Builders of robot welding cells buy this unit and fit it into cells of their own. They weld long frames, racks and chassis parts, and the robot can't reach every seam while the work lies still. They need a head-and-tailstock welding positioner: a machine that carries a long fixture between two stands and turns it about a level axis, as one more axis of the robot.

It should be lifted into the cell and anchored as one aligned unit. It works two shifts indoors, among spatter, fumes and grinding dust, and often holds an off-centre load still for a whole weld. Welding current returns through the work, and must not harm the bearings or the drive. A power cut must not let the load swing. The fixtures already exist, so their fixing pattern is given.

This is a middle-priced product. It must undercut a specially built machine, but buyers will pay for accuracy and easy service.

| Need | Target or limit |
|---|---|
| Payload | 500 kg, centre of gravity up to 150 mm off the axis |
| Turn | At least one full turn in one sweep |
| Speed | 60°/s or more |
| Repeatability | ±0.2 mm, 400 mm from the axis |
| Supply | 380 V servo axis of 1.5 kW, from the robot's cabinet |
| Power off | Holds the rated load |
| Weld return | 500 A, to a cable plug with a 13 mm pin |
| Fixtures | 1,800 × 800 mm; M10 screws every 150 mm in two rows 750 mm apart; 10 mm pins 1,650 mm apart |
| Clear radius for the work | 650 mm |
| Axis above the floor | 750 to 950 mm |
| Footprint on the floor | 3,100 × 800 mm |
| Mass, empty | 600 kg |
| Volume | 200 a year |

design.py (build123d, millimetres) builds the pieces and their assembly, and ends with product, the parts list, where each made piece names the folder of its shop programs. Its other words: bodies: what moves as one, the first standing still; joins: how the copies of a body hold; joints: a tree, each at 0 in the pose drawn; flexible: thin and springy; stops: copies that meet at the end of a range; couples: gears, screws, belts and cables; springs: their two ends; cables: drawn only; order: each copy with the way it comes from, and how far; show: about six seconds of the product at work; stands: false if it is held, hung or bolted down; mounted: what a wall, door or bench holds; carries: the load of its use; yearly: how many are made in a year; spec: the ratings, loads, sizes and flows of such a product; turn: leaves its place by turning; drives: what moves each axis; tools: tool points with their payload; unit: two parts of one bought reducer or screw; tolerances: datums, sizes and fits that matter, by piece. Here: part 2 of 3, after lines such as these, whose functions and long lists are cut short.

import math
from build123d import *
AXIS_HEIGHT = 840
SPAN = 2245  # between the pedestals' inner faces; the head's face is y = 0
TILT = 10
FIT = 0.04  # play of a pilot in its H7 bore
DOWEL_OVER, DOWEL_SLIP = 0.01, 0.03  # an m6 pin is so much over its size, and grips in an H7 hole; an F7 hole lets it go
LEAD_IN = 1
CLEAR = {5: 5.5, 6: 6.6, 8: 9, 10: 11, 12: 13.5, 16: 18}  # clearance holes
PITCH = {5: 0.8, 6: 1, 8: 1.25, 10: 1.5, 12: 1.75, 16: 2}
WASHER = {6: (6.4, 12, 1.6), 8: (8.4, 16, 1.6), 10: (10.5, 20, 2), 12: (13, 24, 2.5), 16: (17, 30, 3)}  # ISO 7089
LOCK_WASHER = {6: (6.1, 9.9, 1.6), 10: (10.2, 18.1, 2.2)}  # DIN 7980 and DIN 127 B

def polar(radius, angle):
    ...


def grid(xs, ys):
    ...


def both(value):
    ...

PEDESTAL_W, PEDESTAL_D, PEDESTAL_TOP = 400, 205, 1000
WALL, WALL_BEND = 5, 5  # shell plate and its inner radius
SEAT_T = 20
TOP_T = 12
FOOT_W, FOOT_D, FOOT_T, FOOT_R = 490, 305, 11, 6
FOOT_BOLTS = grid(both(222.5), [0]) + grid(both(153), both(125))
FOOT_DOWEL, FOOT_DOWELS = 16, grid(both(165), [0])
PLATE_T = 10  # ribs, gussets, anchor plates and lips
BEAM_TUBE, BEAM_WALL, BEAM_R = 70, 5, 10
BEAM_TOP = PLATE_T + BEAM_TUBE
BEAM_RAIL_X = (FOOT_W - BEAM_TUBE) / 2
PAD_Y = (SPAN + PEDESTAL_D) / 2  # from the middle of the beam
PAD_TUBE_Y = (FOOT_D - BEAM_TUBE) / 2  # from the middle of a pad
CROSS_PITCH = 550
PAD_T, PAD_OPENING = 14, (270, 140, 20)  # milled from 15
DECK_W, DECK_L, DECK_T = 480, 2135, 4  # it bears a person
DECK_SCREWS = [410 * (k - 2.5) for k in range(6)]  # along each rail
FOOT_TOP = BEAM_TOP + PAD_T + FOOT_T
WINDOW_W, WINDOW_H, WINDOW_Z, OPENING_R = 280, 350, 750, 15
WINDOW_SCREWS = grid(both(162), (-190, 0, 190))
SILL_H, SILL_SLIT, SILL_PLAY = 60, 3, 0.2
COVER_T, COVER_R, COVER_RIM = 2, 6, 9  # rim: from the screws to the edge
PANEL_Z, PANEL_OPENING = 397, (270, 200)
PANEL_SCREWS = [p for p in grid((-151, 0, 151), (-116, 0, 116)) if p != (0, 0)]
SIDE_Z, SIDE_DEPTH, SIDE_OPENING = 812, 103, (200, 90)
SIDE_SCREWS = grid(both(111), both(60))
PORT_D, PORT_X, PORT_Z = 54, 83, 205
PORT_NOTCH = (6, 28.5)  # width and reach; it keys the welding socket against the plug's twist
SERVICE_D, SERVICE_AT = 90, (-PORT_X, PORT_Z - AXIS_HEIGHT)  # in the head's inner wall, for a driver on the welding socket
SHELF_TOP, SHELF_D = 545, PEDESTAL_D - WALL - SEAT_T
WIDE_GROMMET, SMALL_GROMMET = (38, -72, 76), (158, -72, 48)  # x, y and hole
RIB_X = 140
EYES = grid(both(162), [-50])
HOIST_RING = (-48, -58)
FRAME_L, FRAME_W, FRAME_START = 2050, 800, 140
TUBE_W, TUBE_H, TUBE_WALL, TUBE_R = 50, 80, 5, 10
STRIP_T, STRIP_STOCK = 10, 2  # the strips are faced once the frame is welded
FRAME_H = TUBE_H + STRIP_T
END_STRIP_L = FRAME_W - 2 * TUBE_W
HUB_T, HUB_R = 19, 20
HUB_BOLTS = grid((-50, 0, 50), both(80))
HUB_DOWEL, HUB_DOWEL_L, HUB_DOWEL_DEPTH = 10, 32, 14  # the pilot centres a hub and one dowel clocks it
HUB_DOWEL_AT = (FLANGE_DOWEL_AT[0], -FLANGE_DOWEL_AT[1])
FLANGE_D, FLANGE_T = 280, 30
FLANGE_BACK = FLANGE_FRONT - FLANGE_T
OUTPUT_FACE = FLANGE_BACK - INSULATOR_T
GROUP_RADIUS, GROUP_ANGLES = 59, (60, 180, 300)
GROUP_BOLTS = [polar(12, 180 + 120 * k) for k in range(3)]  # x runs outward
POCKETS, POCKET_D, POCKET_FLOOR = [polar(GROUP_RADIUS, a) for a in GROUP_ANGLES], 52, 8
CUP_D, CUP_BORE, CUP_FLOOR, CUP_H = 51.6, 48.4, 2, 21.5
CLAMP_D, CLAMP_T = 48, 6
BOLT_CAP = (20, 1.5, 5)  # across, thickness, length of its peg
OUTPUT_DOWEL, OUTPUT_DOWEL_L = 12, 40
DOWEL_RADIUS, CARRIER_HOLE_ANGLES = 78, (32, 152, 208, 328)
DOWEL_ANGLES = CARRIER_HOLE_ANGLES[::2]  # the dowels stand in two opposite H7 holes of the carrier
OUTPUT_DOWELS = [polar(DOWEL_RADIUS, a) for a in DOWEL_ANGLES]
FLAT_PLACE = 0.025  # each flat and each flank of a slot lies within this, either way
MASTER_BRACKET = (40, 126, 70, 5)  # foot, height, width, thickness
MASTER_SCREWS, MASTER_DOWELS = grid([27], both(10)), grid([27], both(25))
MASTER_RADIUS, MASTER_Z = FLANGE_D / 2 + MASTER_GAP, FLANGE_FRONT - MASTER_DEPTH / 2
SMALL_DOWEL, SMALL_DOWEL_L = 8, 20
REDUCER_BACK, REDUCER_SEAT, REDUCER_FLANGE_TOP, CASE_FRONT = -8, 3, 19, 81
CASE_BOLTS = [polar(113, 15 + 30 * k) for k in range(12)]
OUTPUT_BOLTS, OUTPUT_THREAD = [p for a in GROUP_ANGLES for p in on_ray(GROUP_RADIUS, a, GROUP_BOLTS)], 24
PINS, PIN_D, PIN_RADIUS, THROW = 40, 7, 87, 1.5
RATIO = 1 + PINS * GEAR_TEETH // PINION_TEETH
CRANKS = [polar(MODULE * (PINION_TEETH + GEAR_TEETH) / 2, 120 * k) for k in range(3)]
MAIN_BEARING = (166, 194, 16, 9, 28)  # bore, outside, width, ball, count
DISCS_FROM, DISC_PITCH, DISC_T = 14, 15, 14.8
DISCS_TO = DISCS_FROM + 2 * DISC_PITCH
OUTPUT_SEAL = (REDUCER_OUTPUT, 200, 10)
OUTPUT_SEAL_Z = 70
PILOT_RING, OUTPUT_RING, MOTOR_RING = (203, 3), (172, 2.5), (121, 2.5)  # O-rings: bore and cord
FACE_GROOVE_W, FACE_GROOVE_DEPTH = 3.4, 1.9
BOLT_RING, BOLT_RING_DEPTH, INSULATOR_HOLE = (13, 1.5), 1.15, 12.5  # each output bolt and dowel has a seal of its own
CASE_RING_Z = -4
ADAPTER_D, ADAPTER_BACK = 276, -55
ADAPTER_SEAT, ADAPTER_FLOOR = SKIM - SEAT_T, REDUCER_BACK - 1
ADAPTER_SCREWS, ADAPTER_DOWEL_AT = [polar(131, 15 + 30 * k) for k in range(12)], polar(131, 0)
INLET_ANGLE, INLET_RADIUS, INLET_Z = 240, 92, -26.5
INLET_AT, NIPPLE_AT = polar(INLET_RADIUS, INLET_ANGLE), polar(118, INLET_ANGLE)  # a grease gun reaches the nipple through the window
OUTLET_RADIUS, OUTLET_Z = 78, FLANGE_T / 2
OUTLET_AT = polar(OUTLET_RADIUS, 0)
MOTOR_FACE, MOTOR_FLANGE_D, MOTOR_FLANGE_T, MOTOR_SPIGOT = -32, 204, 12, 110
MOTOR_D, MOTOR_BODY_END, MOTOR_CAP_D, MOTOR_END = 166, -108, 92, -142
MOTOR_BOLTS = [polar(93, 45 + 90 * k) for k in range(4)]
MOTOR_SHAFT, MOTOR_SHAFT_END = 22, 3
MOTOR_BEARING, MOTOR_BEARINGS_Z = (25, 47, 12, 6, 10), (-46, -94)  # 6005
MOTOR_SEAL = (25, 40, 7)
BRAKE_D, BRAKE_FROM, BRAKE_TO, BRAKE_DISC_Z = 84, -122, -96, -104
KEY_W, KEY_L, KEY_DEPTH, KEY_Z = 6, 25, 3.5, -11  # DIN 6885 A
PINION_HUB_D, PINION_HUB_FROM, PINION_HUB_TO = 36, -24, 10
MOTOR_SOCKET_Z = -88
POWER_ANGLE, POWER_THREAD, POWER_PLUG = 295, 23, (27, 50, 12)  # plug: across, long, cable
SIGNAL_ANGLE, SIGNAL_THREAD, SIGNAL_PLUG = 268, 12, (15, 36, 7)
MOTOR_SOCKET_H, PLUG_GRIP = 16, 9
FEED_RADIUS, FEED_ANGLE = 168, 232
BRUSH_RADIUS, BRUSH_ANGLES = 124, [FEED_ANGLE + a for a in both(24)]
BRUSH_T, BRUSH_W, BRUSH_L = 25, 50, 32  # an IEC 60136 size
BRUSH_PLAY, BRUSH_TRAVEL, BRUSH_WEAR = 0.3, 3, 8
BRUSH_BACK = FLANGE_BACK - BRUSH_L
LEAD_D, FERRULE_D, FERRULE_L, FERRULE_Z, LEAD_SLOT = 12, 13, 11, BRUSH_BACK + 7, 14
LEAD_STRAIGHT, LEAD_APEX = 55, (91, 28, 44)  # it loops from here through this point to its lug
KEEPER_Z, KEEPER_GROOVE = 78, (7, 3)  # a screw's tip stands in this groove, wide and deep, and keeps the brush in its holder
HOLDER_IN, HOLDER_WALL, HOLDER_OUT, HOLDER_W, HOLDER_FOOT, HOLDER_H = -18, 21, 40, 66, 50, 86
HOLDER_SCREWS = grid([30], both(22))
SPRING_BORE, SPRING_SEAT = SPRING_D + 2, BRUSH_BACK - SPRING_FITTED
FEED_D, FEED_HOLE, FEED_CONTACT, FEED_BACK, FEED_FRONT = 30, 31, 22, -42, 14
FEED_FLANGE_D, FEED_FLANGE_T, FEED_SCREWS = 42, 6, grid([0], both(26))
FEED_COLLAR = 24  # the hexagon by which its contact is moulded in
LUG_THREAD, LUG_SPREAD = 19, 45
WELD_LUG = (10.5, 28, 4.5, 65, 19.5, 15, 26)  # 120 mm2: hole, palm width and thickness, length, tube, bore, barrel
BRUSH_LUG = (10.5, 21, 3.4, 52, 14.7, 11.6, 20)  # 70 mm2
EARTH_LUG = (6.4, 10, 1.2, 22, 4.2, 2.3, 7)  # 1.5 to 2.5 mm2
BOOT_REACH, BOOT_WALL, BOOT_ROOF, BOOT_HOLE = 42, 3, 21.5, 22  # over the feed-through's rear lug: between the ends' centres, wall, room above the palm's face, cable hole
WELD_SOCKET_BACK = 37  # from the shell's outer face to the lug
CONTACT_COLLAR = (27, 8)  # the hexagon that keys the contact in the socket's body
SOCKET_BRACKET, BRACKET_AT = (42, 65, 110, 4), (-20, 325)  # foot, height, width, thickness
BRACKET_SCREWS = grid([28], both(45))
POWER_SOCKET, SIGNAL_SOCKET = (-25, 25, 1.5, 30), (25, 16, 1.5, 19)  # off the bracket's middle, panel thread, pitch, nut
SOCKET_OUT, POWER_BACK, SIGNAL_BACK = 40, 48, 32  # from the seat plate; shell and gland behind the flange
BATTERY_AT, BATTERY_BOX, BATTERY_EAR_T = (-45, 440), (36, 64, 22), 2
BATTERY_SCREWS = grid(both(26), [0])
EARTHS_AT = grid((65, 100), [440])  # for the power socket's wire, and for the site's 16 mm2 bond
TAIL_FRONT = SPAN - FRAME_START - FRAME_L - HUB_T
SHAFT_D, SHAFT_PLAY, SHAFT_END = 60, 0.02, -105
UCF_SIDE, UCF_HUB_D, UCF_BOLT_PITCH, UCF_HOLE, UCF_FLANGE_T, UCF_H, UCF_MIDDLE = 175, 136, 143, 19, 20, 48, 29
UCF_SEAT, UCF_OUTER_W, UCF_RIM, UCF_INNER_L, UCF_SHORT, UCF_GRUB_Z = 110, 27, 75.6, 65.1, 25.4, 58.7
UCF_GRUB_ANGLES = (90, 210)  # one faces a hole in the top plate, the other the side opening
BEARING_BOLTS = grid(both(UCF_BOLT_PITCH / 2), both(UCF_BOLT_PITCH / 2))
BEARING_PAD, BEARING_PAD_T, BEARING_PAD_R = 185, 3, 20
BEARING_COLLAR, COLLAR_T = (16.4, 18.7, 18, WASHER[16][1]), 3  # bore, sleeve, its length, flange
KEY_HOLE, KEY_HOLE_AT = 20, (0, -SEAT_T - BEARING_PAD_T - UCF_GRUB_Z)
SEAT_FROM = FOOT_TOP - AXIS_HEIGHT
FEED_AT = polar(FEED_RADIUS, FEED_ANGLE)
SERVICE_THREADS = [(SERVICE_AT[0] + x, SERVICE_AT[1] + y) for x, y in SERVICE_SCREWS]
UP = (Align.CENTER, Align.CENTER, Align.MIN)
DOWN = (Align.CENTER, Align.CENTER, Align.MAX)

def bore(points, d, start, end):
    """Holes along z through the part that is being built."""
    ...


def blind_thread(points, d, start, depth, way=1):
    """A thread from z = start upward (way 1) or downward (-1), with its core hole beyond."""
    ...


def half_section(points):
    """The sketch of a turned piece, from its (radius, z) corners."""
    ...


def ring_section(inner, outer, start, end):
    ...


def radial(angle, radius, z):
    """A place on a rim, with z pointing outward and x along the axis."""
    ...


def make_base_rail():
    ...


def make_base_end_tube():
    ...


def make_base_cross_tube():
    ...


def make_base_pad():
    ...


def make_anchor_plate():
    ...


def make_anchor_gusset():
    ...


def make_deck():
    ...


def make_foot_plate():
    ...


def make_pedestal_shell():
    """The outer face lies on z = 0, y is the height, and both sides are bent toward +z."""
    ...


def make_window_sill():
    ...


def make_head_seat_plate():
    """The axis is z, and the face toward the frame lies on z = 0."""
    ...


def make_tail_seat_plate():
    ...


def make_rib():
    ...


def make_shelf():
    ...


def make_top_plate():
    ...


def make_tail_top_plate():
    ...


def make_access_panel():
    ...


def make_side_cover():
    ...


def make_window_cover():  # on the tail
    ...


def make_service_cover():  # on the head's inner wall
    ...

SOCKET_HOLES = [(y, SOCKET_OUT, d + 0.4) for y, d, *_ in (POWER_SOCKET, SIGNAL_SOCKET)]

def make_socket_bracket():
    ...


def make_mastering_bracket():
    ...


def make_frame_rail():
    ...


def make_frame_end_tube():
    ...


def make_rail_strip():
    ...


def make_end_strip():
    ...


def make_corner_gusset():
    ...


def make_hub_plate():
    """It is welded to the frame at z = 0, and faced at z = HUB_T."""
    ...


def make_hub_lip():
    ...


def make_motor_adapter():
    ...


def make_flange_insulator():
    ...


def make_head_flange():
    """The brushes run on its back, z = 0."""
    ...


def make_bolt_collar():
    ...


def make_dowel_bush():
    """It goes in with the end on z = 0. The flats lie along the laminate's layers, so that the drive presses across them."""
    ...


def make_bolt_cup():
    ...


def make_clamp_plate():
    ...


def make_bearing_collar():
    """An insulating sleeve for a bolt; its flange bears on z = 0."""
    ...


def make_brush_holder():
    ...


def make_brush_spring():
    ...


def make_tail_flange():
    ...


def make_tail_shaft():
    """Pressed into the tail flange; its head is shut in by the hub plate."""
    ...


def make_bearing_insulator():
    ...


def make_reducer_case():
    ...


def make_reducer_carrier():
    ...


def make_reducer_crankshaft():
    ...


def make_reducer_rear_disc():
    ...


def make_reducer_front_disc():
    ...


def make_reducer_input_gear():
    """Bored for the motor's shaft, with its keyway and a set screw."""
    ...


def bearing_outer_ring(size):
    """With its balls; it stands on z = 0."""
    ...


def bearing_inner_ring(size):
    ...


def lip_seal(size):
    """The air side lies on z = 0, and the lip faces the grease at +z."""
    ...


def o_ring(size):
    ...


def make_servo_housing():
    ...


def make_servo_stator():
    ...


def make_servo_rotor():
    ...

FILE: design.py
def make_servo_brake():
    with BuildPart() as brake:
        revolve(ring_section(24, BRAKE_D, BRAKE_FROM, BRAKE_TO), Axis.Z)
        revolve(ring_section(0, BRAKE_D - 16, BRAKE_DISC_Z - 0.2, BRAKE_DISC_Z + 4.2), Axis.Z, mode=Mode.SUBTRACT)  # released, round its disc
        revolve(ring_section(40, BRAKE_D - 16, BRAKE_FROM + 3, BRAKE_DISC_Z - 5), Axis.Z, mode=Mode.SUBTRACT)  # the coil's room
    return brake.part


def make_servo_encoder():
    with BuildPart() as encoder:
        revolve(ring_section(0, 50, BRAKE_FROM - 14, BRAKE_FROM), Axis.Z)
        bore([(0, 0)], 8.4, BRAKE_FROM - 11, BRAKE_FROM)
    return encoder.part


def make_motor_key():
    with BuildPart() as key:
        with BuildSketch():
            SlotOverall(KEY_L, KEY_W)
        extrude(amount=KEY_W)
    return key.part


# ================================================================ bought: the tail bearing
def make_tail_bearing_housing():
    with BuildPart() as housing:
        with BuildSketch():
            RectangleRounded(UCF_SIDE, UCF_SIDE, (UCF_SIDE - UCF_BOLT_PITCH) / 2)
        extrude(amount=UCF_FLANGE_T)
        with Locations((0, 0, UCF_FLANGE_T)):
            Cone(UCF_HUB_D / 2, 0.46 * UCF_HUB_D, UCF_H - UCF_FLANGE_T, align=UP)
        with Locations(radial(180, 0, (UCF_FLANGE_T + UCF_H) / 2)):  # its grease nipple
            Cylinder(3.5, UCF_HUB_D / 2 + 4, align=UP)
            Cylinder(2.2, UCF_HUB_D / 2 + 8, align=UP)
        with Locations((0, 0, UCF_MIDDLE)):
            Sphere(UCF_SEAT / 2 + 0.05, mode=Mode.SUBTRACT)  # the insert swivels in this seat
        bore([(0, 0)], 0.84 * UCF_SIDE, 0, 7)
        bore(BEARING_BOLTS, UCF_HOLE, 0, UCF_H)
    return housing.part


def make_tail_bearing_outer_ring():
    with BuildPart() as ring:
        with Locations((0, 0, UCF_MIDDLE)):
            Sphere(UCF_SEAT / 2)
            Cylinder(UCF_SEAT, UCF_OUTER_W, mode=Mode.INTERSECT)
        bore([(0, 0)], UCF_RIM + 0.1, 0, UCF_H)
    return ring.part


def make_tail_bearing_inner_ring():
    with BuildPart() as ring:
        revolve(ring_section(SHAFT_D, UCF_RIM, UCF_MIDDLE - UCF_SHORT, UCF_MIDDLE - UCF_SHORT + UCF_INNER_L), Axis.Z)
        chamfer(ring.edges().filter_by(GeomType.CIRCLE), 0.6)
        with Locations(*[radial(angle, 0, UCF_GRUB_Z) for angle in UCF_GRUB_ANGLES]):
            Cylinder(10 / 2, UCF_RIM, align=UP, mode=Mode.SUBTRACT)
    return ring.part


# ================================================================ bought: fasteners
def shank(d, length):
    return [(0, -length), (d / 2 - 0.6, -length), (d / 2, 0.6 - length), (d / 2, 0)]


def hexagon(across, z):
    with BuildSketch(Plane.XY.offset(z)) as section:
        RegularPolygon(across / 2, 6, major_radius=False)
    return section.sketch


def cap_screw(d, length):
    """ISO 4762."""
    head, key = {6: (10, 5), 8: (13, 6), 10: (16, 8), 12: (18, 10), 16: (24, 14)}[d]
    with BuildPart() as screw:
        revolve(half_section([*shank(d, length), (head / 2, 0), (head / 2, 0.9 * d), (0.44 * head, d), (0, d)]), Axis.Z)
        extrude(hexagon(key, d), -0.55 * d, mode=Mode.SUBTRACT)
    return screw.part


def button_screw(d, length):
    """ISO 7380."""
    head, high, key = {5: (9.5, 2.75, 3), 6: (10.5, 3.3, 4)}[d]
    with BuildPart() as screw:
        with BuildSketch(Plane.XZ):
            with BuildLine():
                Polyline((0.25 * head, high), (0, high), *shank(d, length), (head / 2, 0), (head / 2, 0.15 * high))
                ThreePointArc((head / 2, 0.15 * high), (0.4 * head, 0.65 * high), (0.25 * head, high))
            make_face()
        revolve(axis=Axis.Z)
        extrude(hexagon(key, high), -0.6 * high, mode=Mode.SUBTRACT)
    return screw.part


def make_lug_bolt():
    """ISO 4017, M10 x 25."""
    with BuildPart() as bolt:
        revolve(half_section([*shank(10, 25), (0, 0)]), Axis.Z)
        extrude(hexagon(16, 0), 6.4)
    return bolt.part


def set_screw(d, length):
    """ISO 4026."""
    with BuildPart() as screw:
        revolve(half_section([*shank(d, length), (0, 0)]), Axis.Z)
        extrude(hexagon(d / 2, 0), -0.4 * length, mode=Mode.SUBTRACT)
    return screw.part


def hex_nut(d, across, high):
    with BuildPart() as nut:
        extrude(hexagon(across, 0), high)
        bore([(0, 0)], d, 0, high)
    return nut.part


def washer(d):
    inner, outer, t = WASHER[d]
    with BuildPart() as ring:
        revolve(ring_section(inner, outer, 0, t), Axis.Z)
    return ring.part


def lock_washer(d):
    """Pressed flat, with its slit."""
    inner, outer, t = LOCK_WASHER[d]
    with BuildPart() as ring:
        revolve(ring_section(inner, outer, 0, t), Axis.Z, 352)
    return ring.part


def dowel(d, length, over=DOWEL_OVER, pull=None):
    """ISO 2338 or 8734; with pull, ISO 8735, whose thread at z = 0 takes a puller."""
    with BuildPart() as pin:
        Cylinder((d + over) / 2, length, align=UP)
        chamfer(pin.edges().filter_by(GeomType.CIRCLE), 1)
        if pull:
            blind_thread([(0, 0)], pull, 0, d)
    return pin.part


def make_bolt_cap():
    """It lies on the head of an M12 cap screw, z = 0, and its peg grips in the socket."""
    d, t, peg = BOLT_CAP
    with BuildPart() as cap:
        revolve(half_section([(0, 0), (d / 2, 0), (d / 2, t - 0.5), (d / 2 - 0.5, t), (0, t)]), Axis.Z)
        extrude(hexagon(10 + FIT, 0), -peg)
    return cap.part


def make_eye_bolt():
    """DIN 580, M12."""
    with BuildPart() as eye:
        revolve(half_section([*shank(12, 20.5), (15, 0), (15, 4.5), (3.2, 9.4), (0, 9.4)]), Axis.Z)
        with Locations(Location((0, 0, 26.5), (90, 0, 0))):
            Torus(20.75, 5.75)
    return eye.part


def make_hoist_ring():
    """A swivel ring on an M8 bolt, its bail folded down toward -y."""
    with BuildPart() as ring:
        revolve(half_section([*shank(8, 12), (12, 0), (12, 15), (10, 17), (0, 17)]), Axis.Z)
        extrude(hexagon(8, 17), -5, mode=Mode.SUBTRACT)
        with BuildSketch(Plane.XY.offset(2)):
            with Locations((0, -18)):
                RectangleRounded(34, 48, 14)
                RectangleRounded(20, 34, 7, mode=Mode.SUBTRACT)
        bail = extrude(amount=7, mode=Mode.PRIVATE)
        add(bail.fillet(3, bail.edges().filter_by(Axis.Z, reverse=True)))
    return ring.part


def make_grease_nipple():
    """DIN 71412 A, M8 x 1."""
    with BuildPart() as nipple:
        revolve(half_section([*shank(8, 5.5), (3, 0), (3, 3), (2.45, 4.4), (2.45, 5.8), (3.25, 6.8), (3.25, 7.9), (1.6, 10.5), (0, 10.5)]), Axis.Z)
        extrude(hexagon(9, 0), 3)
        bore([(0, 0)], 2.5, -5.5, 3)
    return nipple.part


# ================================================================ bought: electrics
def grommet(hole, opening, t=WALL):
    """The plate's outer face lies on z = 0; an opening of 0 is a blind one, a cup with a thin floor."""
    r = hole / 2
    lip, barb = r + (5 if opening else 2.5), r + 2
    inner = [(opening / 2, 2.5), (opening / 2, -t - 2.5)] if opening else [(r - 2, 2.5), (r - 2, -t - 1), (0, -t - 1), (0, -t - 2.5)]
    with BuildPart() as ring:
        revolve(half_section([*inner, (r, -t - 2.5), (barb, -t - 1), (barb, -t), (r, -t), (r, 0), (lip, 0), (lip, 1), (lip - 1.5, 2.5)]), Axis.Z)
    return ring.part


def cable_lug(size):
    """The palm lies on z = 0 round its bolt, and the wire leaves along +x."""
    hole, width, t, length, tube, inner, barrel = size
    end = length - width / 2
    with BuildPart() as lug:
        with BuildSketch():
            Circle(width / 2)
            Rectangle(width / 2, width, align=(Align.MIN, Align.CENTER))
            Circle(hole / 2, mode=Mode.SUBTRACT)
        extrude(amount=t)
        with BuildSketch(Plane.YZ.offset(width / 2)):  # the palm opens into the tube
            with Locations((0, t / 2)):
                RectangleRounded(width, t, 0.2 * t)
        with BuildSketch(Plane.YZ.offset(end - barrel)):
            with Locations((0, tube / 2)):
                RectangleRounded(tube, tube, tube / 2 - 0.3)
        loft()
        extrude(lug.faces().sort_by(Axis.X)[-1], barrel)
        with Locations(Pos(end, 0, tube / 2) * Rot(0, 90, 0)):
            Cylinder(inner / 2, barrel, align=DOWN, mode=Mode.SUBTRACT)
    return lug.part


def cable_plug(thread, size):
    """Its coupling nut starts at z = 0, and the cable leaves along +z."""
    across, length, cable = size
    r = across / 2
    with BuildPart() as plug:
        revolve(half_section([(0, PLUG_GRIP), (thread / 2, PLUG_GRIP), (thread / 2, 0), (r, 0), (r, 0.35 * length), (r - 1.5, 0.35 * length), (r - 1.5, 0.8 * length),
                              (cable / 2 + 2, 0.85 * length), (cable / 2 + 1.5, length), (0, length)]), Axis.Z)
    return plug.part


def panel_socket(front, panel, back):
    """A round keyed socket, its flange on z = 0; front and panel are its two threads, and a closed shell with a cable gland lies behind."""
    shell, flange = panel / 2 - 1, panel / 2 + 2.5
    gland = [(0, -back), (shell - 1.5, -back), (shell, 2 - back), (shell, -0.75 * back), (shell - 1.5, -0.75 * back), (shell - 1.5, -0.65 * back), (shell, -0.65 * back)]
    with BuildPart() as socket:
        revolve(half_section([*gland, (shell, -12), (panel / 2, -12), (panel / 2, 0), (flange, 0), (flange, 3),
                              (front / 2, 3), (front / 2, 13), (front / 2 - 1.5, 13), (front / 2 - 1.5, 5), (0, 5)]), Axis.Z)
        with Locations((0, 0, 5)):
            with PolarLocations(front / 4 - 0.5, 6):
                Cylinder(front / 24, 6, align=UP)
        with Locations((0, front / 2 - 1.5, 5)):  # the key
            Box(1.6, 1.4, 8, align=UP)
    return socket.part


def make_earth_brush():
    """Its face lies on the head flange, and its lead leaves along +x; a finger on the ferrule holds it back for fitting."""
    width, depth = KEEPER_GROOVE
    with BuildPart() as brush:
        with Locations((0, 0, BRUSH_BACK)):
            Box(BRUSH_T, BRUSH_W, BRUSH_L, align=UP)
        chamfer(brush.edges(), LEAD_IN / 2)
        with Locations((0, BRUSH_W / 2, KEEPER_Z - 6 / 2 - BRUSH_WEAR)):  # the groove ends where the brush is worn out
            Box(width, 2 * depth, BRUSH_L, align=UP, mode=Mode.SUBTRACT)
        with Locations(radial(0, BRUSH_T / 2, FERRULE_Z)):
            Cylinder(FERRULE_D / 2, FERRULE_L, align=UP)
    return brush.part


def make_feed_through():
    """The insulating body of a 500 A panel terminal; its flange lies on the back of the seat plate."""
    with BuildPart() as body:
        with BuildSketch(Plane.XY.offset(-SEAT_T)):
            Circle(FEED_FLANGE_D / 2)
            SlotCenterToCenter(2 * FEED_SCREWS[1][1], 16, rotation=90)
        extrude(amount=-FEED_FLANGE_T)
        revolve(ring_section(0, FEED_D, FEED_BACK + 4, FEED_FRONT - 4), Axis.Z)
        bore([(0, 0)], FEED_CONTACT, FEED_BACK, FEED_FRONT)
        extrude(hexagon(FEED_COLLAR, -SEAT_T), -FEED_FLANGE_T, mode=Mode.SUBTRACT)
        bore(FEED_SCREWS, CLEAR[6], FEED_BACK, -SEAT_T)
    return body.part


def make_feed_through_contact():
    with BuildPart() as contact:
        revolve(ring_section(0, FEED_CONTACT, FEED_BACK, FEED_FRONT), Axis.Z)
        extrude(hexagon(FEED_COLLAR, -SEAT_T), -FEED_FLANGE_T)
        bore([(0, 0)], 10, FEED_BACK, FEED_BACK + LUG_THREAD)
        bore([(0, 0)], 10, FEED_FRONT - LUG_THREAD, FEED_FRONT)
    return contact.part


def make_terminal_boot():
    """It grips the feed-through's body and stands on its flange; the lug's palm lies on z = 0, and the cable leaves along +x."""
    inside, foot = FEED_D - FIT, FEED_BACK + SEAT_T + FEED_FLANGE_T
    with BuildPart() as boot:
        with BuildSketch(Plane.XY.offset(foot)):
            with Locations((BOOT_REACH / 2, 0)):
                SlotCenterToCenter(BOOT_REACH, inside + 2 * BOOT_WALL)
        extrude(amount=BOOT_ROOF + BOOT_WALL - foot)
        with BuildSketch(Plane.XY.offset(foot)):
            with Locations((BOOT_REACH / 2, 0)):
                SlotCenterToCenter(BOOT_REACH, inside)
        extrude(amount=BOOT_ROOF - foot, mode=Mode.SUBTRACT)
        with Locations(Pos(BOOT_REACH, 0, WELD_LUG[4] / 2) * Rot(0, 90, 0)):
            Cylinder(BOOT_HOLE / 2, inside, align=UP, mode=Mode.SUBTRACT)
    return boot.part


def make_weld_socket():
    """The insulating body of a 500 A panel socket, its flange on z = 0."""
    step = PORT_D / 2 - 0.3
    with BuildPart() as body:
        revolve(half_section([(11, -27), (20, -27), (20, 0.5 - WALL), (step, 0.5 - WALL), (step, 0), (29, 0), (29, 4), (25, 6), (23, 29), (21, 31), (14, 31), (14, 18), (11, 18)]), Axis.Z)
        with Locations((0, PORT_NOTCH[1] - 0.3, 0)):  # its key
            Box(PORT_NOTCH[0] - 0.6, 3, WALL - 0.5, align=(Align.CENTER, Align.MAX, Align.MAX))
        extrude(hexagon(CONTACT_COLLAR[0], 0), CONTACT_COLLAR[1], mode=Mode.SUBTRACT)
    return body.part


def make_weld_socket_contact():
    with BuildPart() as contact:
        revolve(ring_section(0, 22, -WELD_SOCKET_BACK, 20), Axis.Z)
        extrude(hexagon(CONTACT_COLLAR[0], 0), CONTACT_COLLAR[1])
        bore([(0, 0)], 13, -10, 20)  # takes the 13 mm pin of a welding plug
        bore([(0, 0)], 10, -WELD_SOCKET_BACK, LUG_THREAD - WELD_SOCKET_BACK)
    return contact.part


def make_battery_box():
    w, h, d = BATTERY_BOX
    with BuildPart() as box:
        with BuildSketch():
            SlotCenterToCenter(2 * BATTERY_SCREWS[1][0], 14)
        extrude(amount=BATTERY_EAR_T)
        with BuildSketch():
            RectangleRounded(w, h, 4)
        extrude(amount=d)
        chamfer(box.edges().group_by(Axis.Z)[-1], 1.5)
        bore(BATTERY_SCREWS, CLEAR[5], 0, BATTERY_EAR_T)
    return box.part


# ================================================================ where things lie
def facing(origin, z_dir, x_dir):
    return Plane(origin, x_dir=x_dir, z_dir=z_dir).location


def spread(place, points, z=0):
    return [place * Pos(x, y, z) for x, y in points]


def spot(place, x=0, y=0, z=0):
    return [round(v, 3) for v in (place * Pos(x, y, z)).position]


def way(place, x=0, y=0, z=1):
    return [round(v, 5) for v in (place * Pos(x, y, z)).position - place.position]


FLIP, HALF_TURN = Rot(180, 0, 0), Rot(0, 0, 180)
HEAD, TAIL = Pos(0, 0, 0), Pos(0, SPAN, 0) * HALF_TURN
STOCKS = (HEAD, TAIL)
BEAM = Pos(0, SPAN / 2, 0)
FOOT = Pos(0, -PEDESTAL_D / 2, BEAM_TOP + PAD_T)
ANCHORS = [BEAM * Pos(0, y, 0) * turn * Pos(FOOT_W / 2 - BEAM_TUBE, 0, 0) for turn in (HALF_TURN, Pos()) for y in (-PAD_Y, 0, PAD_Y)]
DECK = BEAM * Pos(0, 0, BEAM_TOP) * Rot(0, 0, 90)
SEAT = facing((0, 0, AXIS_HEIGHT), (0, 1, 0), (-1, 0, 0))  # z along the axis, y up
TURNED = SEAT * Rot(0, 0, TILT)
TAIL_TURNED = TAIL * SEAT * Rot(0, 0, -TILT)
INSIDE = SEAT * Pos(0, -AXIS_HEIGHT, -SEAT_T)  # the seat plate's back, y from the floor
BEARING = TAIL * SEAT * Pos(0, 0, -SEAT_T - BEARING_PAD_T) * Rot(0, 180, 0)
BRUSHES = [SEAT * Rot(0, 0, a) * Pos(BRUSH_RADIUS, 0, 0) for a in BRUSH_ANGLES]
FEED = SEAT * Rot(0, 0, FEED_ANGLE) * Pos(FEED_RADIUS, 0, 0)
BRUSH_LUGS = [FEED * Pos(0, 0, FEED_FRONT + k * BRUSH_LUG[2]) * Rot(0, 0, a) for k, a in enumerate(both(LUG_SPREAD))]
FEED_LUG = SEAT * Pos(*FEED_AT, FEED_BACK) * Rot(0, 0, -110) * FLIP  # it points at the small grommet
MASTER = SEAT * HALF_TURN * Pos(MASTER_RADIUS, 0, 0)
INLET_PLUG, OUTLET_PLUG = SEAT * radial(INLET_ANGLE, ADAPTER_D / 2, INLET_Z), TURNED * radial(0, FLANGE_D / 2, FLANGE_BACK + OUTLET_Z)
BRACKET = INSIDE * Pos(*BRACKET_AT) * FLIP * Rot(0, 0, -90)  # its sockets face down
POWER_IN, SIGNAL_IN = (BRACKET * Pos(0, y, z) * Rot(0, -90, 0) for y, z, _ in SOCKET_HOLES)
POWER_OUT, SIGNAL_OUT = (SEAT * radial(a, MOTOR_D / 2 + MOTOR_SOCKET_H - PLUG_GRIP, MOTOR_SOCKET_Z) for a in (POWER_ANGLE, SIGNAL_ANGLE))
BATTERY = INSIDE * Pos(*BATTERY_AT) * FLIP
EARTH, BOND = (INSIDE * Pos(*p) * FLIP * Rot(0, 0, 90) for p in EARTHS_AT)
FRAME = Pos(0, FRAME_START + FRAME_L / 2, AXIS_HEIGHT) * Rot(0, TILT, 0)
FRAME_ENDS = (FRAME * HALF_TURN, FRAME)  # y toward the head, and toward the tail
FRAME_SIDES = (FRAME * Rot(0, 0, 90), FRAME * Rot(0, 0, -90))
HUBS = (TURNED * Pos(0, 0, FRAME_START) * FLIP, TAIL_TURNED * Pos(0, 0, TAIL_FRONT + HUB_T) * FLIP)
DISCS = (TURNED * Pos(THROW, 0, DISCS_FROM + DISC_PITCH / 2), TURNED * Pos(-THROW, 0, DISCS_TO - DISC_PITCH / 2))
MAIN_BEARINGS_Z = (DISCS_FROM - MAIN_BEARING[2], DISCS_TO)
CUPS = [TURNED * Rot(0, 0, a) * Pos(GROUP_RADIUS, 0, FLANGE_BACK + POCKET_FLOOR) for a in GROUP_ANGLES]


def outer_face(z, x=0):
    return facing((x, -PEDESTAL_D, z), (0, -1, 0), (1, 0, 0))


SIDE_FACE = facing((-PEDESTAL_W / 2, SIDE_DEPTH - PEDESTAL_D, SIDE_Z), (-1, 0, 0), (0, 0, 1))
WELD_SOCKET = outer_face(PORT_Z, PORT_X)
SOCKET_LUG = WELD_SOCKET * Pos(0, 0, -WELD_SOCKET_BACK) * Rot(0, 0, 90) * FLIP
WELD_LUGS = (FEED_LUG, SOCKET_LUG)
LUG_TOPS = [*[p * Pos(0, 0, WELD_LUG[2]) for p in WELD_LUGS], BRUSH_LUGS[1] * Pos(0, 0, BRUSH_LUG[2])]
COVER_SCREWS = ([s * p for s in STOCKS for p in spread(outer_face(PANEL_Z), PANEL_SCREWS, COVER_T)]
                + [s * p for s in STOCKS for p in spread(SIDE_FACE, SIDE_SCREWS, COVER_T)]
                + spread(TAIL * outer_face(WINDOW_Z), WINDOW_SCREWS, COVER_T) + spread(SEAT, SERVICE_THREADS, COVER_T))

if __name__ == "__main__":
    base_rail, base_end_tube, base_cross_tube, base_pad = make_base_rail(), make_base_end_tube(), make_base_cross_tube(), make_base_pad()
    anchor_plate, anchor_gusset, foot_plate, shell = make_anchor_plate(), make_anchor_gusset(), make_foot_plate(), make_pedestal_shell()
    sill, rib, shelf, panel, side_cover = make_window_sill(), make_rib(), make_shelf(), make_access_panel(), make_side_cover()
    frame_rail, frame_end_tube, rail_strip, end_strip = make_frame_rail(), make_frame_end_tube(), make_rail_strip(), make_end_strip()
    corner_gusset, hub_plate, hub_lip, crankshaft = make_corner_gusset(), make_hub_plate(), make_hub_lip(), make_reducer_crankshaft()
    bolt_collar, bearing_collar, eye_bolt, hoist_ring = make_bolt_collar(), make_bearing_collar(), make_eye_bolt(), make_hoist_ring()
    dowel_bush, bolt_cup, clamp_plate, bolt_cap = make_dowel_bush(), make_bolt_cup(), make_clamp_plate(), make_bolt_cap()
    brush_holder, brush_spring, earth_brush, brush_lug = make_brush_holder(), make_brush_spring(), make_earth_brush(), cable_lug(BRUSH_LUG)
    main_outer, main_inner = bearing_outer_ring(MAIN_BEARING), bearing_inner_ring(MAIN_BEARING)
    motor_outer, motor_inner = bearing_outer_ring(MOTOR_BEARING), bearing_inner_ring(MOTOR_BEARING)
    m5x8, m5x10, m6x10 = button_screw(5, 8), button_screw(5, 10), button_screw(6, 10)
    m6x12, m6x16, m8x20, m8x25, m8x35, m8x65, m10x35 = (cap_screw(*size) for size in ((6, 12), (6, 16), (8, 20), (8, 25), (8, 35), (8, 65), (10, 35)))
    m12x30, m12x40, m16x45, grease_plug = cap_screw(12, 30), cap_screw(12, 40), cap_screw(16, 45), set_screw(8, 8)
    m10x25, m6_lock, m10_lock, m10_grub = make_lug_bolt(), lock_washer(6), lock_washer(10), set_screw(10, 8)
    washers, foot_dowel, hub_dowel = {d: washer(d) for d in WASHER}, dowel(FOOT_DOWEL, 24, over=0), dowel(HUB_DOWEL, HUB_DOWEL_L, pull=6)
    output_dowel, small_dowel = dowel(OUTPUT_DOWEL, OUTPUT_DOWEL_L), dowel(SMALL_DOWEL, SMALL_DOWEL_L)
    bolt_ring, weld_lug, blind_grommet = o_ring(BOLT_RING), cable_lug(WELD_LUG), grommet(PORT_D, 0)
    wide_grommet, small_grommet = grommet(WIDE_GROMMET[2], WIDE_GROMMET[2] - 32), grommet(SMALL_GROMMET[2], SMALL_GROMMET[2] - 20)
    tube_z, strip_z = PLATE_T + BEAM_TUBE / 2, (STRIP_T - FRAME_H) / 2
    foot_bolts = [s * p for s in STOCKS for p in spread(FOOT, FOOT_BOLTS, FOOT_T)]
    flange_bolts = [p for cup in CUPS for p in spread(cup, GROUP_BOLTS, CUP_FLOOR + CLAMP_T)]
    earths = (EARTH * Pos(0, 0, EARTH_LUG[2]), BOND)
    hub_bolts = [p * FLIP for hub in HUBS for p in spread(hub, HUB_BOLTS)]

    assembly = Compound(children=[
        *[BEAM * Rot(0, 0, a) * Pos(0, BEAM_RAIL_X, tube_z) * base_rail for a in (90, -90)],  # Base rail
        *[s * Pos(0, -PEDESTAL_D / 2 - PAD_TUBE_Y, tube_z) * HALF_TURN * base_end_tube for s in STOCKS],  # Base end tube
        *[s * Pos(0, PAD_TUBE_Y - PEDESTAL_D / 2, tube_z) * base_cross_tube for s in STOCKS],  # Base cross tube
        *[BEAM * Pos(0, k * CROSS_PITCH, tube_z) * base_cross_tube for k in (-1, 0, 1)],  # Base cross tube
        *[s * FOOT * Pos(0, 0, -PAD_T) * base_pad for s in STOCKS],  # Base pad

        *[a * anchor_plate for a in ANCHORS],  # Anchor plate
        *[a * Pos(BEAM_TUBE, PLATE_T / 2, PLATE_T) * Rot(90, 0, 0) * anchor_gusset for a in ANCHORS],  # Anchor gusset
        DECK * make_deck(),  # Deck-1
        *[p * m5x10 for p in spread(DECK, grid(DECK_SCREWS, both(BEAM_RAIL_X)), DECK_T)],  # Deck screw
        *[s * p * foot_dowel for s in STOCKS for p in spread(FOOT, FOOT_DOWELS, -PAD_T)],  # Foot dowel

        *[s * FOOT * foot_plate for s in STOCKS],  # Foot plate
        SEAT * make_head_seat_plate(),  # Head seat plate-1
        TAIL * SEAT * make_tail_seat_plate(),  # Tail seat plate-1
        *[s * facing((x + PLATE_T / 2, -SEAT_T, FOOT_TOP), (-1, 0, 0), (0, -1, 0)) * rib for s in STOCKS for x in both(RIB_X)],  # Rib
        *[s * Pos(0, 0, SHELF_TOP - WALL) * shelf for s in STOCKS],  # Shelf
        *[s * SEAT * Pos(0, SEAT_FROM, -PEDESTAL_D) * shell for s in STOCKS],  # Pedestal shell
        *[s * outer_face(WINDOW_Z - WINDOW_H / 2 + SILL_SLIT) * Pos(0, 0, -WALL) * sill for s in STOCKS],  # Window sill
        Pos(0, 0, PEDESTAL_TOP - TOP_T) * make_top_plate(),  # Top plate-1
        TAIL * Pos(0, 0, PEDESTAL_TOP - TOP_T) * make_tail_top_plate(),  # Tail top plate-1
        *[p * washers[12] for p in foot_bolts],  # Foot washer
        *[p * Pos(0, 0, WASHER[12][2]) * m12x30 for p in foot_bolts],  # Foot bolt
        *[p * eye_bolt for s in STOCKS for p in spread(s, EYES, PEDESTAL_TOP)],  # Eye bolt
        *[s * Pos(*HOIST_RING, PEDESTAL_TOP) * hoist_ring for s in STOCKS],  # Hoist ring
        *[s * outer_face(PANEL_Z) * panel for s in STOCKS],  # Access panel
        *[s * SIDE_FACE * side_cover for s in STOCKS],  # Side cover
        TAIL * outer_face(WINDOW_Z) * make_window_cover(),  # Window cover-1
        SEAT * Pos(*SERVICE_AT) * make_service_cover(),  # Service cover-1
        *[p * m5x8 for p in COVER_SCREWS],  # Cover screw

        SEAT * make_reducer_case(),  # Reducer case-1
        TURNED * make_reducer_carrier(),  # Reducer carrier-1
        *[p * crankshaft for p in spread(TURNED, CRANKS)],  # Reducer crankshaft
        DISCS[0] * make_reducer_rear_disc(),  # Reducer rear disc-1
        DISCS[1] * make_reducer_front_disc(),  # Reducer front disc-1
        *[SEAT * Pos(0, 0, z) * main_outer for z in MAIN_BEARINGS_Z],  # Main bearing outer ring
        *[SEAT * Pos(0, 0, z) * main_inner for z in MAIN_BEARINGS_Z],  # Main bearing inner ring
        SEAT * Pos(0, 0, OUTPUT_SEAL_Z + OUTPUT_SEAL[2]) * FLIP * lip_seal(OUTPUT_SEAL),  # Reducer oil seal-1
        TURNED * make_reducer_input_gear(),  # Reducer input gear-1
        SEAT * Pos(0, 0, CASE_RING_Z) * o_ring(PILOT_RING),  # Pilot O-ring-1
        SEAT * Pos(0, 0, OUTPUT_FACE - FACE_GROOVE_DEPTH / 2) * o_ring(OUTPUT_RING),  # Output O-ring-1
        SEAT * make_motor_adapter(),  # Motor adapter-1
        SEAT * Pos(*ADAPTER_DOWEL_AT, ADAPTER_SEAT - SMALL_DOWEL_L / 2) * small_dowel,  # Adapter dowel-1
        *[p * m8x35 for p in spread(SEAT, ADAPTER_SCREWS)],  # Adapter screw
        *[p * m10x35 for p in spread(SEAT, CASE_BOLTS, REDUCER_FLANGE_TOP)],  # Reducer bolt
        SEAT * Pos(*NIPPLE_AT, ADAPTER_BACK) * FLIP * make_grease_nipple(),  # Grease nipple-1
        *[p * grease_plug for p in (INLET_PLUG, OUTLET_PLUG)],  # Grease plug

        SEAT * make_servo_housing(),  # Servo housing-1
        SEAT * make_servo_stator(),  # Servo stator-1
        TURNED * make_servo_rotor(),  # Servo rotor-1
        SEAT * make_servo_brake(),  # Servo brake-1
        SEAT * make_servo_encoder(),  # Servo encoder-1
        *[SEAT * Pos(0, 0, z) * motor_outer for z in MOTOR_BEARINGS_Z],  # Servo bearing outer ring
        *[SEAT * Pos(0, 0, z) * motor_inner for z in MOTOR_BEARINGS_Z],  # Servo bearing inner ring
        SEAT * Pos(0, 0, MOTOR_BEARINGS_Z[0] + MOTOR_BEARING[2]) * lip_seal(MOTOR_SEAL),  # Servo shaft seal-1
        TURNED * radial(0, MOTOR_SHAFT / 2 - KEY_DEPTH, KEY_Z) * make_motor_key(),  # Motor key-1
        TURNED * radial(90, MOTOR_SHAFT / 2 + 6, KEY_Z) * set_screw(6, 6),  # Input gear set screw-1
        SEAT * Pos(0, 0, MOTOR_FACE - FACE_GROOVE_DEPTH / 2) * o_ring(MOTOR_RING),  # Motor O-ring-1
        *[p * FLIP * m8x25 for p in spread(SEAT, MOTOR_BOLTS, MOTOR_FACE - MOTOR_FLANGE_T)],  # Motor bolt
        POWER_OUT * cable_plug(POWER_THREAD, POWER_PLUG),  # Motor power plug-1
        SIGNAL_OUT * cable_plug(SIGNAL_THREAD, SIGNAL_PLUG),  # Encoder plug-1

        TURNED * Pos(0, 0, OUTPUT_FACE) * make_flange_insulator(),  # Flange insulator-1
        *[p * bolt_ring for p in spread(TURNED, OUTPUT_BOLTS + OUTPUT_DOWELS, OUTPUT_FACE + BOLT_RING_DEPTH / 2)],  # Bolt O-ring
        TURNED * Pos(*OUTLET_AT, FLANGE_BACK - BOLT_RING_DEPTH / 2) * bolt_ring,  # Port O-ring-1
        TURNED * Pos(0, 0, FLANGE_BACK) * make_head_flange(),  # Head flange-1
        *[p * output_dowel for p in spread(TURNED, OUTPUT_DOWELS, OUTPUT_FACE - OUTPUT_DOWEL_L / 2)],  # Output dowel
        *[TURNED * Rot(0, 0, a) * Pos(DOWEL_RADIUS, 0, FLANGE_BACK) * dowel_bush for a in DOWEL_ANGLES],  # Dowel bush
        *[p * bolt_collar for p in spread(TURNED, OUTPUT_BOLTS, FLANGE_BACK)],  # Bolt collar
        *[cup * bolt_cup for cup in CUPS],  # Bolt cup
        *[cup * Pos(0, 0, CUP_FLOOR) * clamp_plate for cup in CUPS],  # Clamp plate
        *[p * m12x40 for p in flange_bolts],  # Flange bolt
        *[p * Pos(0, 0, 12) * bolt_cap for p in flange_bolts],  # Bolt cap
        MASTER * make_mastering_bracket(),  # Mastering bracket-1
        *[p * small_dowel for p in spread(MASTER, MASTER_DOWELS, MASTER_BRACKET[3] + LEAD_IN - SMALL_DOWEL_L)],  # Mastering dowel
        *[p * m8x20 for p in spread(MASTER, MASTER_SCREWS, MASTER_BRACKET[3])],  # Mastering screw

        *[b * brush_holder for b in BRUSHES],  # Brush holder
        *[p * washers[8] for b in BRUSHES for p in spread(b, HOLDER_SCREWS, HOLDER_FOOT)],  # Holder washer
        *[p * m8x65 for b in BRUSHES for p in spread(b, HOLDER_SCREWS, HOLDER_FOOT + WASHER[8][2])],  # Holder screw
        *[b * Pos(0, 0, SPRING_SEAT) * brush_spring for b in BRUSHES],  # Brush spring
        *[b * earth_brush for b in BRUSHES],  # Earth brush
        *[b * radial(90, HOLDER_W / 2, KEEPER_Z) * m6x10 for b in BRUSHES],  # Keeper screw
        FEED * make_feed_through(),  # Feed-through-1
        FEED * make_feed_through_contact(),  # Feed-through contact-1
        FEED_LUG * make_terminal_boot(),  # Terminal boot-1
        *[p * FLIP * m6x16 for p in spread(FEED, FEED_SCREWS, -SEAT_T - FEED_FLANGE_T)],  # Feed-through screw
        *[p * brush_lug for p in BRUSH_LUGS],  # Brush lug
        *[p * weld_lug for p in WELD_LUGS],  # Weld cable lug
        *[p * washers[10] for p in LUG_TOPS],  # Lug washer
        *[p * Pos(0, 0, WASHER[10][2]) * m10_lock for p in LUG_TOPS],  # Lug lock washer
        *[p * Pos(0, 0, WASHER[10][2] + LOCK_WASHER[10][2]) * m10x25 for p in LUG_TOPS],  # Lug bolt
        WELD_SOCKET * make_weld_socket(),  # Weld socket-1
        WELD_SOCKET * make_weld_socket_contact(),  # Weld socket contact-1
        WELD_SOCKET * Pos(0, 0, -WALL) * FLIP * hex_nut(40, 62, 12),  # Weld socket nut-1

        Pos(*WIDE_GROMMET[:2], SHELF_TOP) * wide_grommet,  # Wide grommet-1
        Pos(*SMALL_GROMMET[:2], SHELF_TOP) * small_grommet,  # Small grommet-1
        *[TAIL * outer_face(PORT_Z, x) * blind_grommet for x in both(PORT_X)],  # Blind grommet
        outer_face(PORT_Z, -PORT_X) * blind_grommet,  # Blind grommet-3
        TAIL * Pos(*KEY_HOLE_AT, PEDESTAL_TOP) * grommet(KEY_HOLE, 0, TOP_T),  # Top grommet-1
        BRACKET * make_socket_bracket(),  # Socket bracket-1
        *[p * m6x10 for p in spread(BRACKET, BRACKET_SCREWS, SOCKET_BRACKET[3])],  # Bracket screw
        POWER_IN * panel_socket(POWER_THREAD, POWER_SOCKET[1], POWER_BACK),  # Power socket-1
        POWER_IN * Pos(0, 0, -SOCKET_BRACKET[3]) * FLIP * hex_nut(POWER_SOCKET[1], POWER_SOCKET[3], 4),  # Power socket nut-1
        SIGNAL_IN * panel_socket(SIGNAL_THREAD, SIGNAL_SOCKET[1], SIGNAL_BACK),  # Encoder socket-1
        SIGNAL_IN * Pos(0, 0, -SOCKET_BRACKET[3]) * FLIP * hex_nut(SIGNAL_SOCKET[1], SIGNAL_SOCKET[3], 4),  # Encoder socket nut-1
        BATTERY * make_battery_box(),  # Encoder battery box-1
        *[p * m5x8 for p in spread(BATTERY, BATTERY_SCREWS, BATTERY_EAR_T)],  # Fitting screw
        EARTH * cable_lug(EARTH_LUG),  # Protective earth lug-1
        *[p * m6_lock for p in earths],  # Protective earth lock washer
        *[p * Pos(0, 0, LOCK_WASHER[6][2]) * m6x12 for p in earths],  # Protective earth screw

        BEARING * Pos(0, 0, -BEARING_PAD_T) * make_bearing_insulator(),  # Bearing insulator-1
        BEARING * make_tail_bearing_housing(),  # Tail bearing housing-1
        BEARING * make_tail_bearing_outer_ring(),  # Tail bearing outer ring-1
        BEARING * make_tail_bearing_inner_ring(),  # Tail bearing inner ring-1
        *[BEARING * radial(a, (SHAFT_D - SHAFT_PLAY) / 2 + 8, UCF_GRUB_Z) * m10_grub for a in UCF_GRUB_ANGLES],  # Tail bearing grub screw
        *[p * bearing_collar for p in spread(BEARING, BEARING_BOLTS, UCF_FLANGE_T)],  # Bearing collar
        *[p * washers[16] for p in spread(BEARING, BEARING_BOLTS, UCF_FLANGE_T + COLLAR_T)],  # Bearing washer
        *[p * m16x45 for p in spread(BEARING, BEARING_BOLTS, UCF_FLANGE_T + COLLAR_T + WASHER[16][2])],  # Bearing bolt
        TAIL_TURNED * make_tail_shaft(),  # Tail shaft-1
        TAIL_TURNED * make_tail_flange(),  # Tail flange-1

        *[s * Pos(0, (FRAME_W - TUBE_W) / 2, STRIP_T / 2) * frame_rail for s in FRAME_SIDES],  # Frame rail
        *[e * Pos(0, (FRAME_L - TUBE_W) / 2, STRIP_T / 2) * frame_end_tube for e in FRAME_ENDS],  # Frame end tube
        *[s * Pos(0, (FRAME_W - TUBE_W) / 2, strip_z) * rail_strip for s in FRAME_SIDES],  # Rail strip
        *[e * Pos(0, (FRAME_L - TUBE_W) / 2, strip_z) * end_strip for e in FRAME_ENDS],  # End strip
        *[e * Pos(x, FRAME_L / 2 - TUBE_W, STRIP_STOCK - FRAME_H / 2) * Rot(0, 0, a) * corner_gusset for e in FRAME_ENDS for x, a in zip(both(END_STRIP_L / 2), (270, 180))],  # Corner gusset
        *[hub * hub_plate for hub in HUBS],  # Hub plate
        *[e * Pos(0, FRAME_L / 2, FRAME_H / 2) * HALF_TURN * hub_lip for e in FRAME_ENDS],  # Hub lip
        *[p * washers[12] for p in hub_bolts],  # Hub washer
        *[p * Pos(0, 0, WASHER[12][2]) * m12x40 for p in hub_bolts],  # Hub bolt
        *[hub * Pos(*HUB_DOWEL_AT) * hub_dowel for hub in HUBS],  # Hub dowel
    ])


# ================================================================ the product
def copies(name, last, first=1):
    return [f"{name}-{k}" for k in range(first, last + 1)]


def made(name, material, finish):
    return {name: {"folder": name.lower().replace(" ", "_"), "material": material, "finish": finish}}


def thread(male, d, pitch, start, end):
    return {"male": male, "d": d, "pitch": pitch, "from": list(start), "to": list(end)}


def axial(male, d, pitch, start, end):
    return [thread(male, d, pitch, (0, 0, start), (0, 0, end))]


def outward(male, d, pitch, angle, start, end, z):
    return thread(male, d, pitch, (*polar(start, angle), z), (*polar(end, angle), z))


def unit(bought, material, finish, grams, threads=None):
    return {"bought": bought, "material": material, "finish": finish, "grams": grams, **({"threads": threads} if threads else {})}


def put(names, direction, travel, **more):
    return {"put": [names] if isinstance(names, str) else names, "from": list(direction), "travel": travel, **more}


def bring(names, *path, **more):
    return {"put": [names] if isinstance(names, str) else names, "path": [list(move) for move in path], **more}


def along(direction, length):
    return [round(v * length, 3) for v in direction]


def welds(pairs):
    return [[a, b, "weld"] for a, b in pairs]


STEEL, SHEET = "mild steel S235", "steel DC01"
LAMINATE = "phenolic laminate"  # cotton fabric, PF CC 201
ORANGE, YELLOW, OCHRE, BLACK, BLACKENED, AMBER = "#f0941a paint", "#f0b41c paint", "#c9a23f paint", "#18181a paint", "blackened steel", "#8a5a24 plastic"
REDUCER = f"cycloidal reducer RV 110E, {RATIO} to 1, rated 1078 N m, peak 2695 N m, tilting moment 2940 N m"
SERVO = "flat AC servo motor 380 V 1.5 kW, 7.2 N m at 2000 rpm, with 24 V brake 15 N m and multi-turn absolute encoder"
BEARING_UNIT = "self-aligning four-bolt bearing unit UCF212, bore 60, with two grub screws"
WELD_SOCKET_UNIT = "welding cable panel socket, 13 mm pin, 500 A"
FEED_UNIT = "insulated panel feed-through terminal, M10 at both ends, 500 A"
POWER_UNIT = "circular connector M23, 6 pins, panel socket with closed back shell and cable gland, IP67, 630 V, 28 A"
SIGNAL_UNIT = "circular connector M12 A, 8 pins, panel socket with closed back shell and cable gland, IP67, 30 V, 2 A"
SMALL_DOWEL_UNIT = unit("hardened dowel pin 8 m6 x 20, steel, ISO 8734", "hardened steel, 60 HRC", "ground steel", 7.9)
REDUCER_PARTS = ["Reducer case-1", "Reducer carrier-1", *copies("Reducer crankshaft", 3), "Reducer rear disc-1", "Reducer front disc-1",
                 *copies("Main bearing outer ring", 2), *copies("Main bearing inner ring", 2), "Reducer oil seal-1"]
SERVO_PARTS = ["Servo housing-1", "Servo stator-1", "Servo rotor-1", "Servo brake-1", "Servo encoder-1",
               *copies("Servo bearing outer ring", 2), *copies("Servo bearing inner ring", 2), "Servo shaft seal-1"]
FRAME_PARTS = [*copies("Frame rail", 2), *copies("Frame end tube", 2), *copies("Rail strip", 2), *copies("End strip", 2),
               *copies("Corner gusset", 4), *copies("Hub plate", 2), *copies("Hub lip", 2)]
HEAD_PLATES, TAIL_PLATES = ("Head seat plate-1", "Top plate-1"), ("Tail seat plate-1", "Tail top plate-1")
LUG_FIXINGS = ("Lug washer", "Lug lock washer", "Lug bolt")
Y, BACK, ABOVE, BELOW = (0, 1, 0), (0, -1, 0), (0, 0, 1), (0, 0, -1)
FRAME_UP, FRAME_DOWN = way(FRAME), way(FRAME, z=-1)
WINDOW_DROP = WINDOW_Z + (SILL_H + SILL_SLIT) / 2 - AXIS_HEIGHT  # from the axis to the middle of the open window
OUT_OF_HEAD, OUT_OF_TAIL = (0, -300, 0), (0, 300, 0)


def pedestal_welds(k, wall, top):
    foot, shell_, shelf_ = f"Foot plate-{k}", f"Pedestal shell-{k}", f"Shelf-{k}"
    return welds([*grid([wall], [foot, top, shelf_]), *grid([shell_], [foot, wall, top, shelf_, f"Window sill-{k}"]), *grid(copies("Rib", 2 * k, 2 * k - 1), [foot, wall])])


def pedestal_steps(k, wall, top, out):
    return [{"put": [f"Foot plate-{k}"]}, put(wall, ABOVE, 50), put(copies("Rib", 2 * k, 2 * k - 1), out, 200), put(f"Shelf-{k}", out, 200),
            put(f"Pedestal shell-{k}", out, 280), put(f"Window sill-{k}", out, 70), put(top, ABOVE, 30)]


def run(d, finish, *points):
    """A cable on the stand, through (point, direction) pairs."""
    return {"d": d, "finish": finish, "through": [["stand", list(p), list(v)] for p, v in points]}


def held(face, *seats, flats=()):
    """The drawing of a piece: the face that it seats on, its fits as (x, y, z, grade), of which the first centres it, and a point on each flat that fits."""
    features = [{"at": list(seat[:3]), "size": seat[3]} for seat in seats] + [{"at": list(p), "place": FLAT_PLACE} for p in flats]
    return {"general": "ISO 2768-mK", "datums": [list(face), list(seats[0][:3])], "features": features}


def lug_end(place, size):
    return spot(place, size[3] - size[1] / 2, 0, size[4] / 2)


def brush_lead(k, brush, lug, side):
    """The slack loop from a brush to its lug; side: the way to the feed-through."""
    (x, y, z), out = LEAD_APEX, way(brush, 1, 0, 0)
    return {"d": LEAD_D, "finish": "black rubber", "through": [
        [f"brush {k}", spot(brush, BRUSH_T / 2 + FERRULE_L, 0, FERRULE_Z), out], ["stand", spot(brush, LEAD_STRAIGHT, 0, FERRULE_Z), out],
        ["stand", spot(brush, x, side * y, z), way(brush, 0, side * y, z - FERRULE_Z)], ["stand", lug_end(lug, BRUSH_LUG), way(lug, -1, 0, 0)]]}


product = {
    "name": "Head-and-tailstock welding positioner, single-axis robot, 500 kg",
    "yearly": 200,
    "pieces": {
        **made("Base rail", STEEL, BLACK), **made("Base end tube", STEEL, BLACK), **made("Base cross tube", STEEL, BLACK), **made("Base pad", STEEL, BLACK),
        **made("Anchor plate", STEEL, BLACK), **made("Anchor gusset", STEEL, BLACK), **made("Deck", STEEL, OCHRE),
        **made("Foot plate", STEEL, ORANGE), **made("Head seat plate", STEEL, ORANGE), **made("Tail seat plate", STEEL, ORANGE),
        **made("Rib", STEEL, ORANGE), **made("Shelf", STEEL, ORANGE), **made("Pedestal shell", STEEL, ORANGE), **made("Window sill", STEEL, ORANGE),
        **made("Top plate", STEEL, ORANGE), **made("Tail top plate", STEEL, ORANGE),
        **made("Access panel", SHEET, ORANGE), **made("Side cover", SHEET, ORANGE), **made("Window cover", SHEET, ORANGE), **made("Service cover", SHEET, ORANGE),
        **made("Socket bracket", STEEL, BLACK), **made("Mastering bracket", STEEL, BLACK),
        **made("Frame rail", STEEL, YELLOW), **made("Frame end tube", STEEL, YELLOW), **made("Rail strip", STEEL, YELLOW), **made("End strip", STEEL, YELLOW),
        **made("Corner gusset", STEEL, YELLOW), **made("Hub plate", STEEL, BLACK), **made("Hub lip", STEEL, BLACK),
        **made("Motor adapter", STEEL, BLACKENED), **made("Head flange", "steel C45", BLACKENED), **made("Tail flange", "steel C45", BLACKENED),
        **made("Tail shaft", "steel C45", BLACKENED), **made("Flange insulator", LAMINATE, AMBER), **made("Bolt collar", LAMINATE, AMBER),
        **made("Bearing insulator", LAMINATE, AMBER), **made("Bearing collar", LAMINATE, AMBER), **made("Brush holder", LAMINATE, AMBER),
        **made("Bolt cup", LAMINATE, AMBER), **made("Dowel bush", LAMINATE, AMBER), **made("Clamp plate", "steel C45", BLACKENED),
        **made("Brush spring", "spring steel", BLACKENED),

        "Reducer case": unit(REDUCER, "steel", BLACKENED, 5600),
        "Reducer carrier": unit(REDUCER, "steel", "bright steel", 6200, [thread(False, 12, PITCH[12], (*p, OUTPUT_FACE), (*p, OUTPUT_FACE - OUTPUT_THREAD)) for p in OUTPUT_BOLTS]),
        "Reducer crankshaft": unit(REDUCER, "steel", "bright steel", 450),
        "Reducer rear disc": unit(REDUCER, "steel", "bright steel", 1300),
        "Reducer front disc": unit(REDUCER, "steel", "bright steel", 1300),
        "Main bearing outer ring": unit(REDUCER, "bearing steel 100Cr6", "bright steel", 450),
        "Main bearing inner ring": unit(REDUCER, "bearing steel 100Cr6", "bright steel", 330),
        "Reducer oil seal": unit(REDUCER, "rubber NBR", "black rubber", 90),
        "Reducer input gear": unit(REDUCER, "steel", "bright steel", 320, [outward(False, 6, PITCH[6], 90, PINION_HUB_D / 2, MOTOR_SHAFT / 2, KEY_Z)]),
        "Servo housing": unit(SERVO, "aluminium", BLACK, 3100, [outward(True, d, 1, a, MOTOR_D / 2 + 4, MOTOR_D / 2 + MOTOR_SOCKET_H, MOTOR_SOCKET_Z)
                                                               for a, d in ((POWER_ANGLE, POWER_THREAD), (SIGNAL_ANGLE, SIGNAL_THREAD))]),
        "Servo stator": unit(SERVO, "electrical steel and copper", "copper", 2500),
        "Servo rotor": unit(SERVO, "steel", "bright steel", 2000),
        "Servo brake": unit(SERVO, "steel", "zinc steel", 850),
        "Servo encoder": unit(SERVO, "PBT-GF30", "#2a5a9a plastic", 60),
        "Servo bearing outer ring": unit(SERVO, "bearing steel 100Cr6", "bright steel", 50),
        "Servo bearing inner ring": unit(SERVO, "bearing steel 100Cr6", "bright steel", 30),
        "Servo shaft seal": unit(SERVO, "rubber NBR", "black rubber", 8),
        "Tail bearing housing": unit(BEARING_UNIT, "cast iron", "green paint", 3000),
        "Tail bearing outer ring": unit(BEARING_UNIT, "bearing steel 100Cr6", "bright steel", 825),
        "Tail bearing inner ring": unit(BEARING_UNIT, "bearing steel 100Cr6", "bright steel", 675,
                                        [outward(False, 10, PITCH[10], a, UCF_RIM / 2, SHAFT_D / 2, UCF_GRUB_Z) for a in UCF_GRUB_ANGLES]),
        "Motor key": unit("parallel key DIN6885 A 6 x 6 x 25, steel C45", "steel C45", "bright steel", 6.7),
        "Pilot O-ring": {"bought": "ORING 203x3", "material": "rubber NBR"},
        "Output O-ring": {"bought": "ORING 172x2.5", "material": "rubber NBR"},
        "Bolt O-ring": {"bought": "ORING 13x1.5", "material": "rubber NBR"},
        "Port O-ring": {"bought": "ORING 13x1.5", "material": "rubber NBR"},
        "Motor O-ring": {"bought": "ORING 121x2.5", "material": "rubber NBR"},
        "Grease nipple": unit("cone-head grease nipple, straight, M8x1", "zinc steel", "zinc steel", 4.4, axial(True, 8, 1, -5.5, 0)),
        "Grease plug": unit("taper screw plug DIN906 M8x1, steel, hexagon socket 4", STEEL, BLACKENED, 2.5, axial(True, 8, 1, -8, 0)),
        "Eye bolt": unit("eye bolt DIN580 M12, 340 kg, steel C15E, zinc-plated", "forged steel C15E", "zinc steel", 150, axial(True, 12, PITCH[12], -20.5, 0)),
        "Hoist ring": unit("swivel hoist ring M8, 300 kg", "forged steel", "#d8301e paint", 100, axial(True, 8, PITCH[8], -12, 0)),

        "Motor power plug": unit("circular connector M23, 6 pins, cable plug, 630 V, 28 A", "zinc", BLACK, 110, axial(False, POWER_THREAD, 1, 0, PLUG_GRIP)),
        "Encoder plug": unit("circular connector M12 A, 8 pins, cable plug, 30 V, 2 A", "PA6", "black plastic", 20, axial(False, SIGNAL_THREAD, 1, 0, PLUG_GRIP)),
        "Power socket": unit(POWER_UNIT, "zinc", BLACK, 100, axial(True, *POWER_SOCKET[1:3], -12, 0)),
        "Power socket nut": unit("panel nut M25x1.5", "brass", "nickel", 10, axial(False, *POWER_SOCKET[1:3], 0, 4)),
        "Encoder socket": unit(SIGNAL_UNIT, "zinc", BLACK, 30, axial(True, *SIGNAL_SOCKET[1:3], -12, 0)),
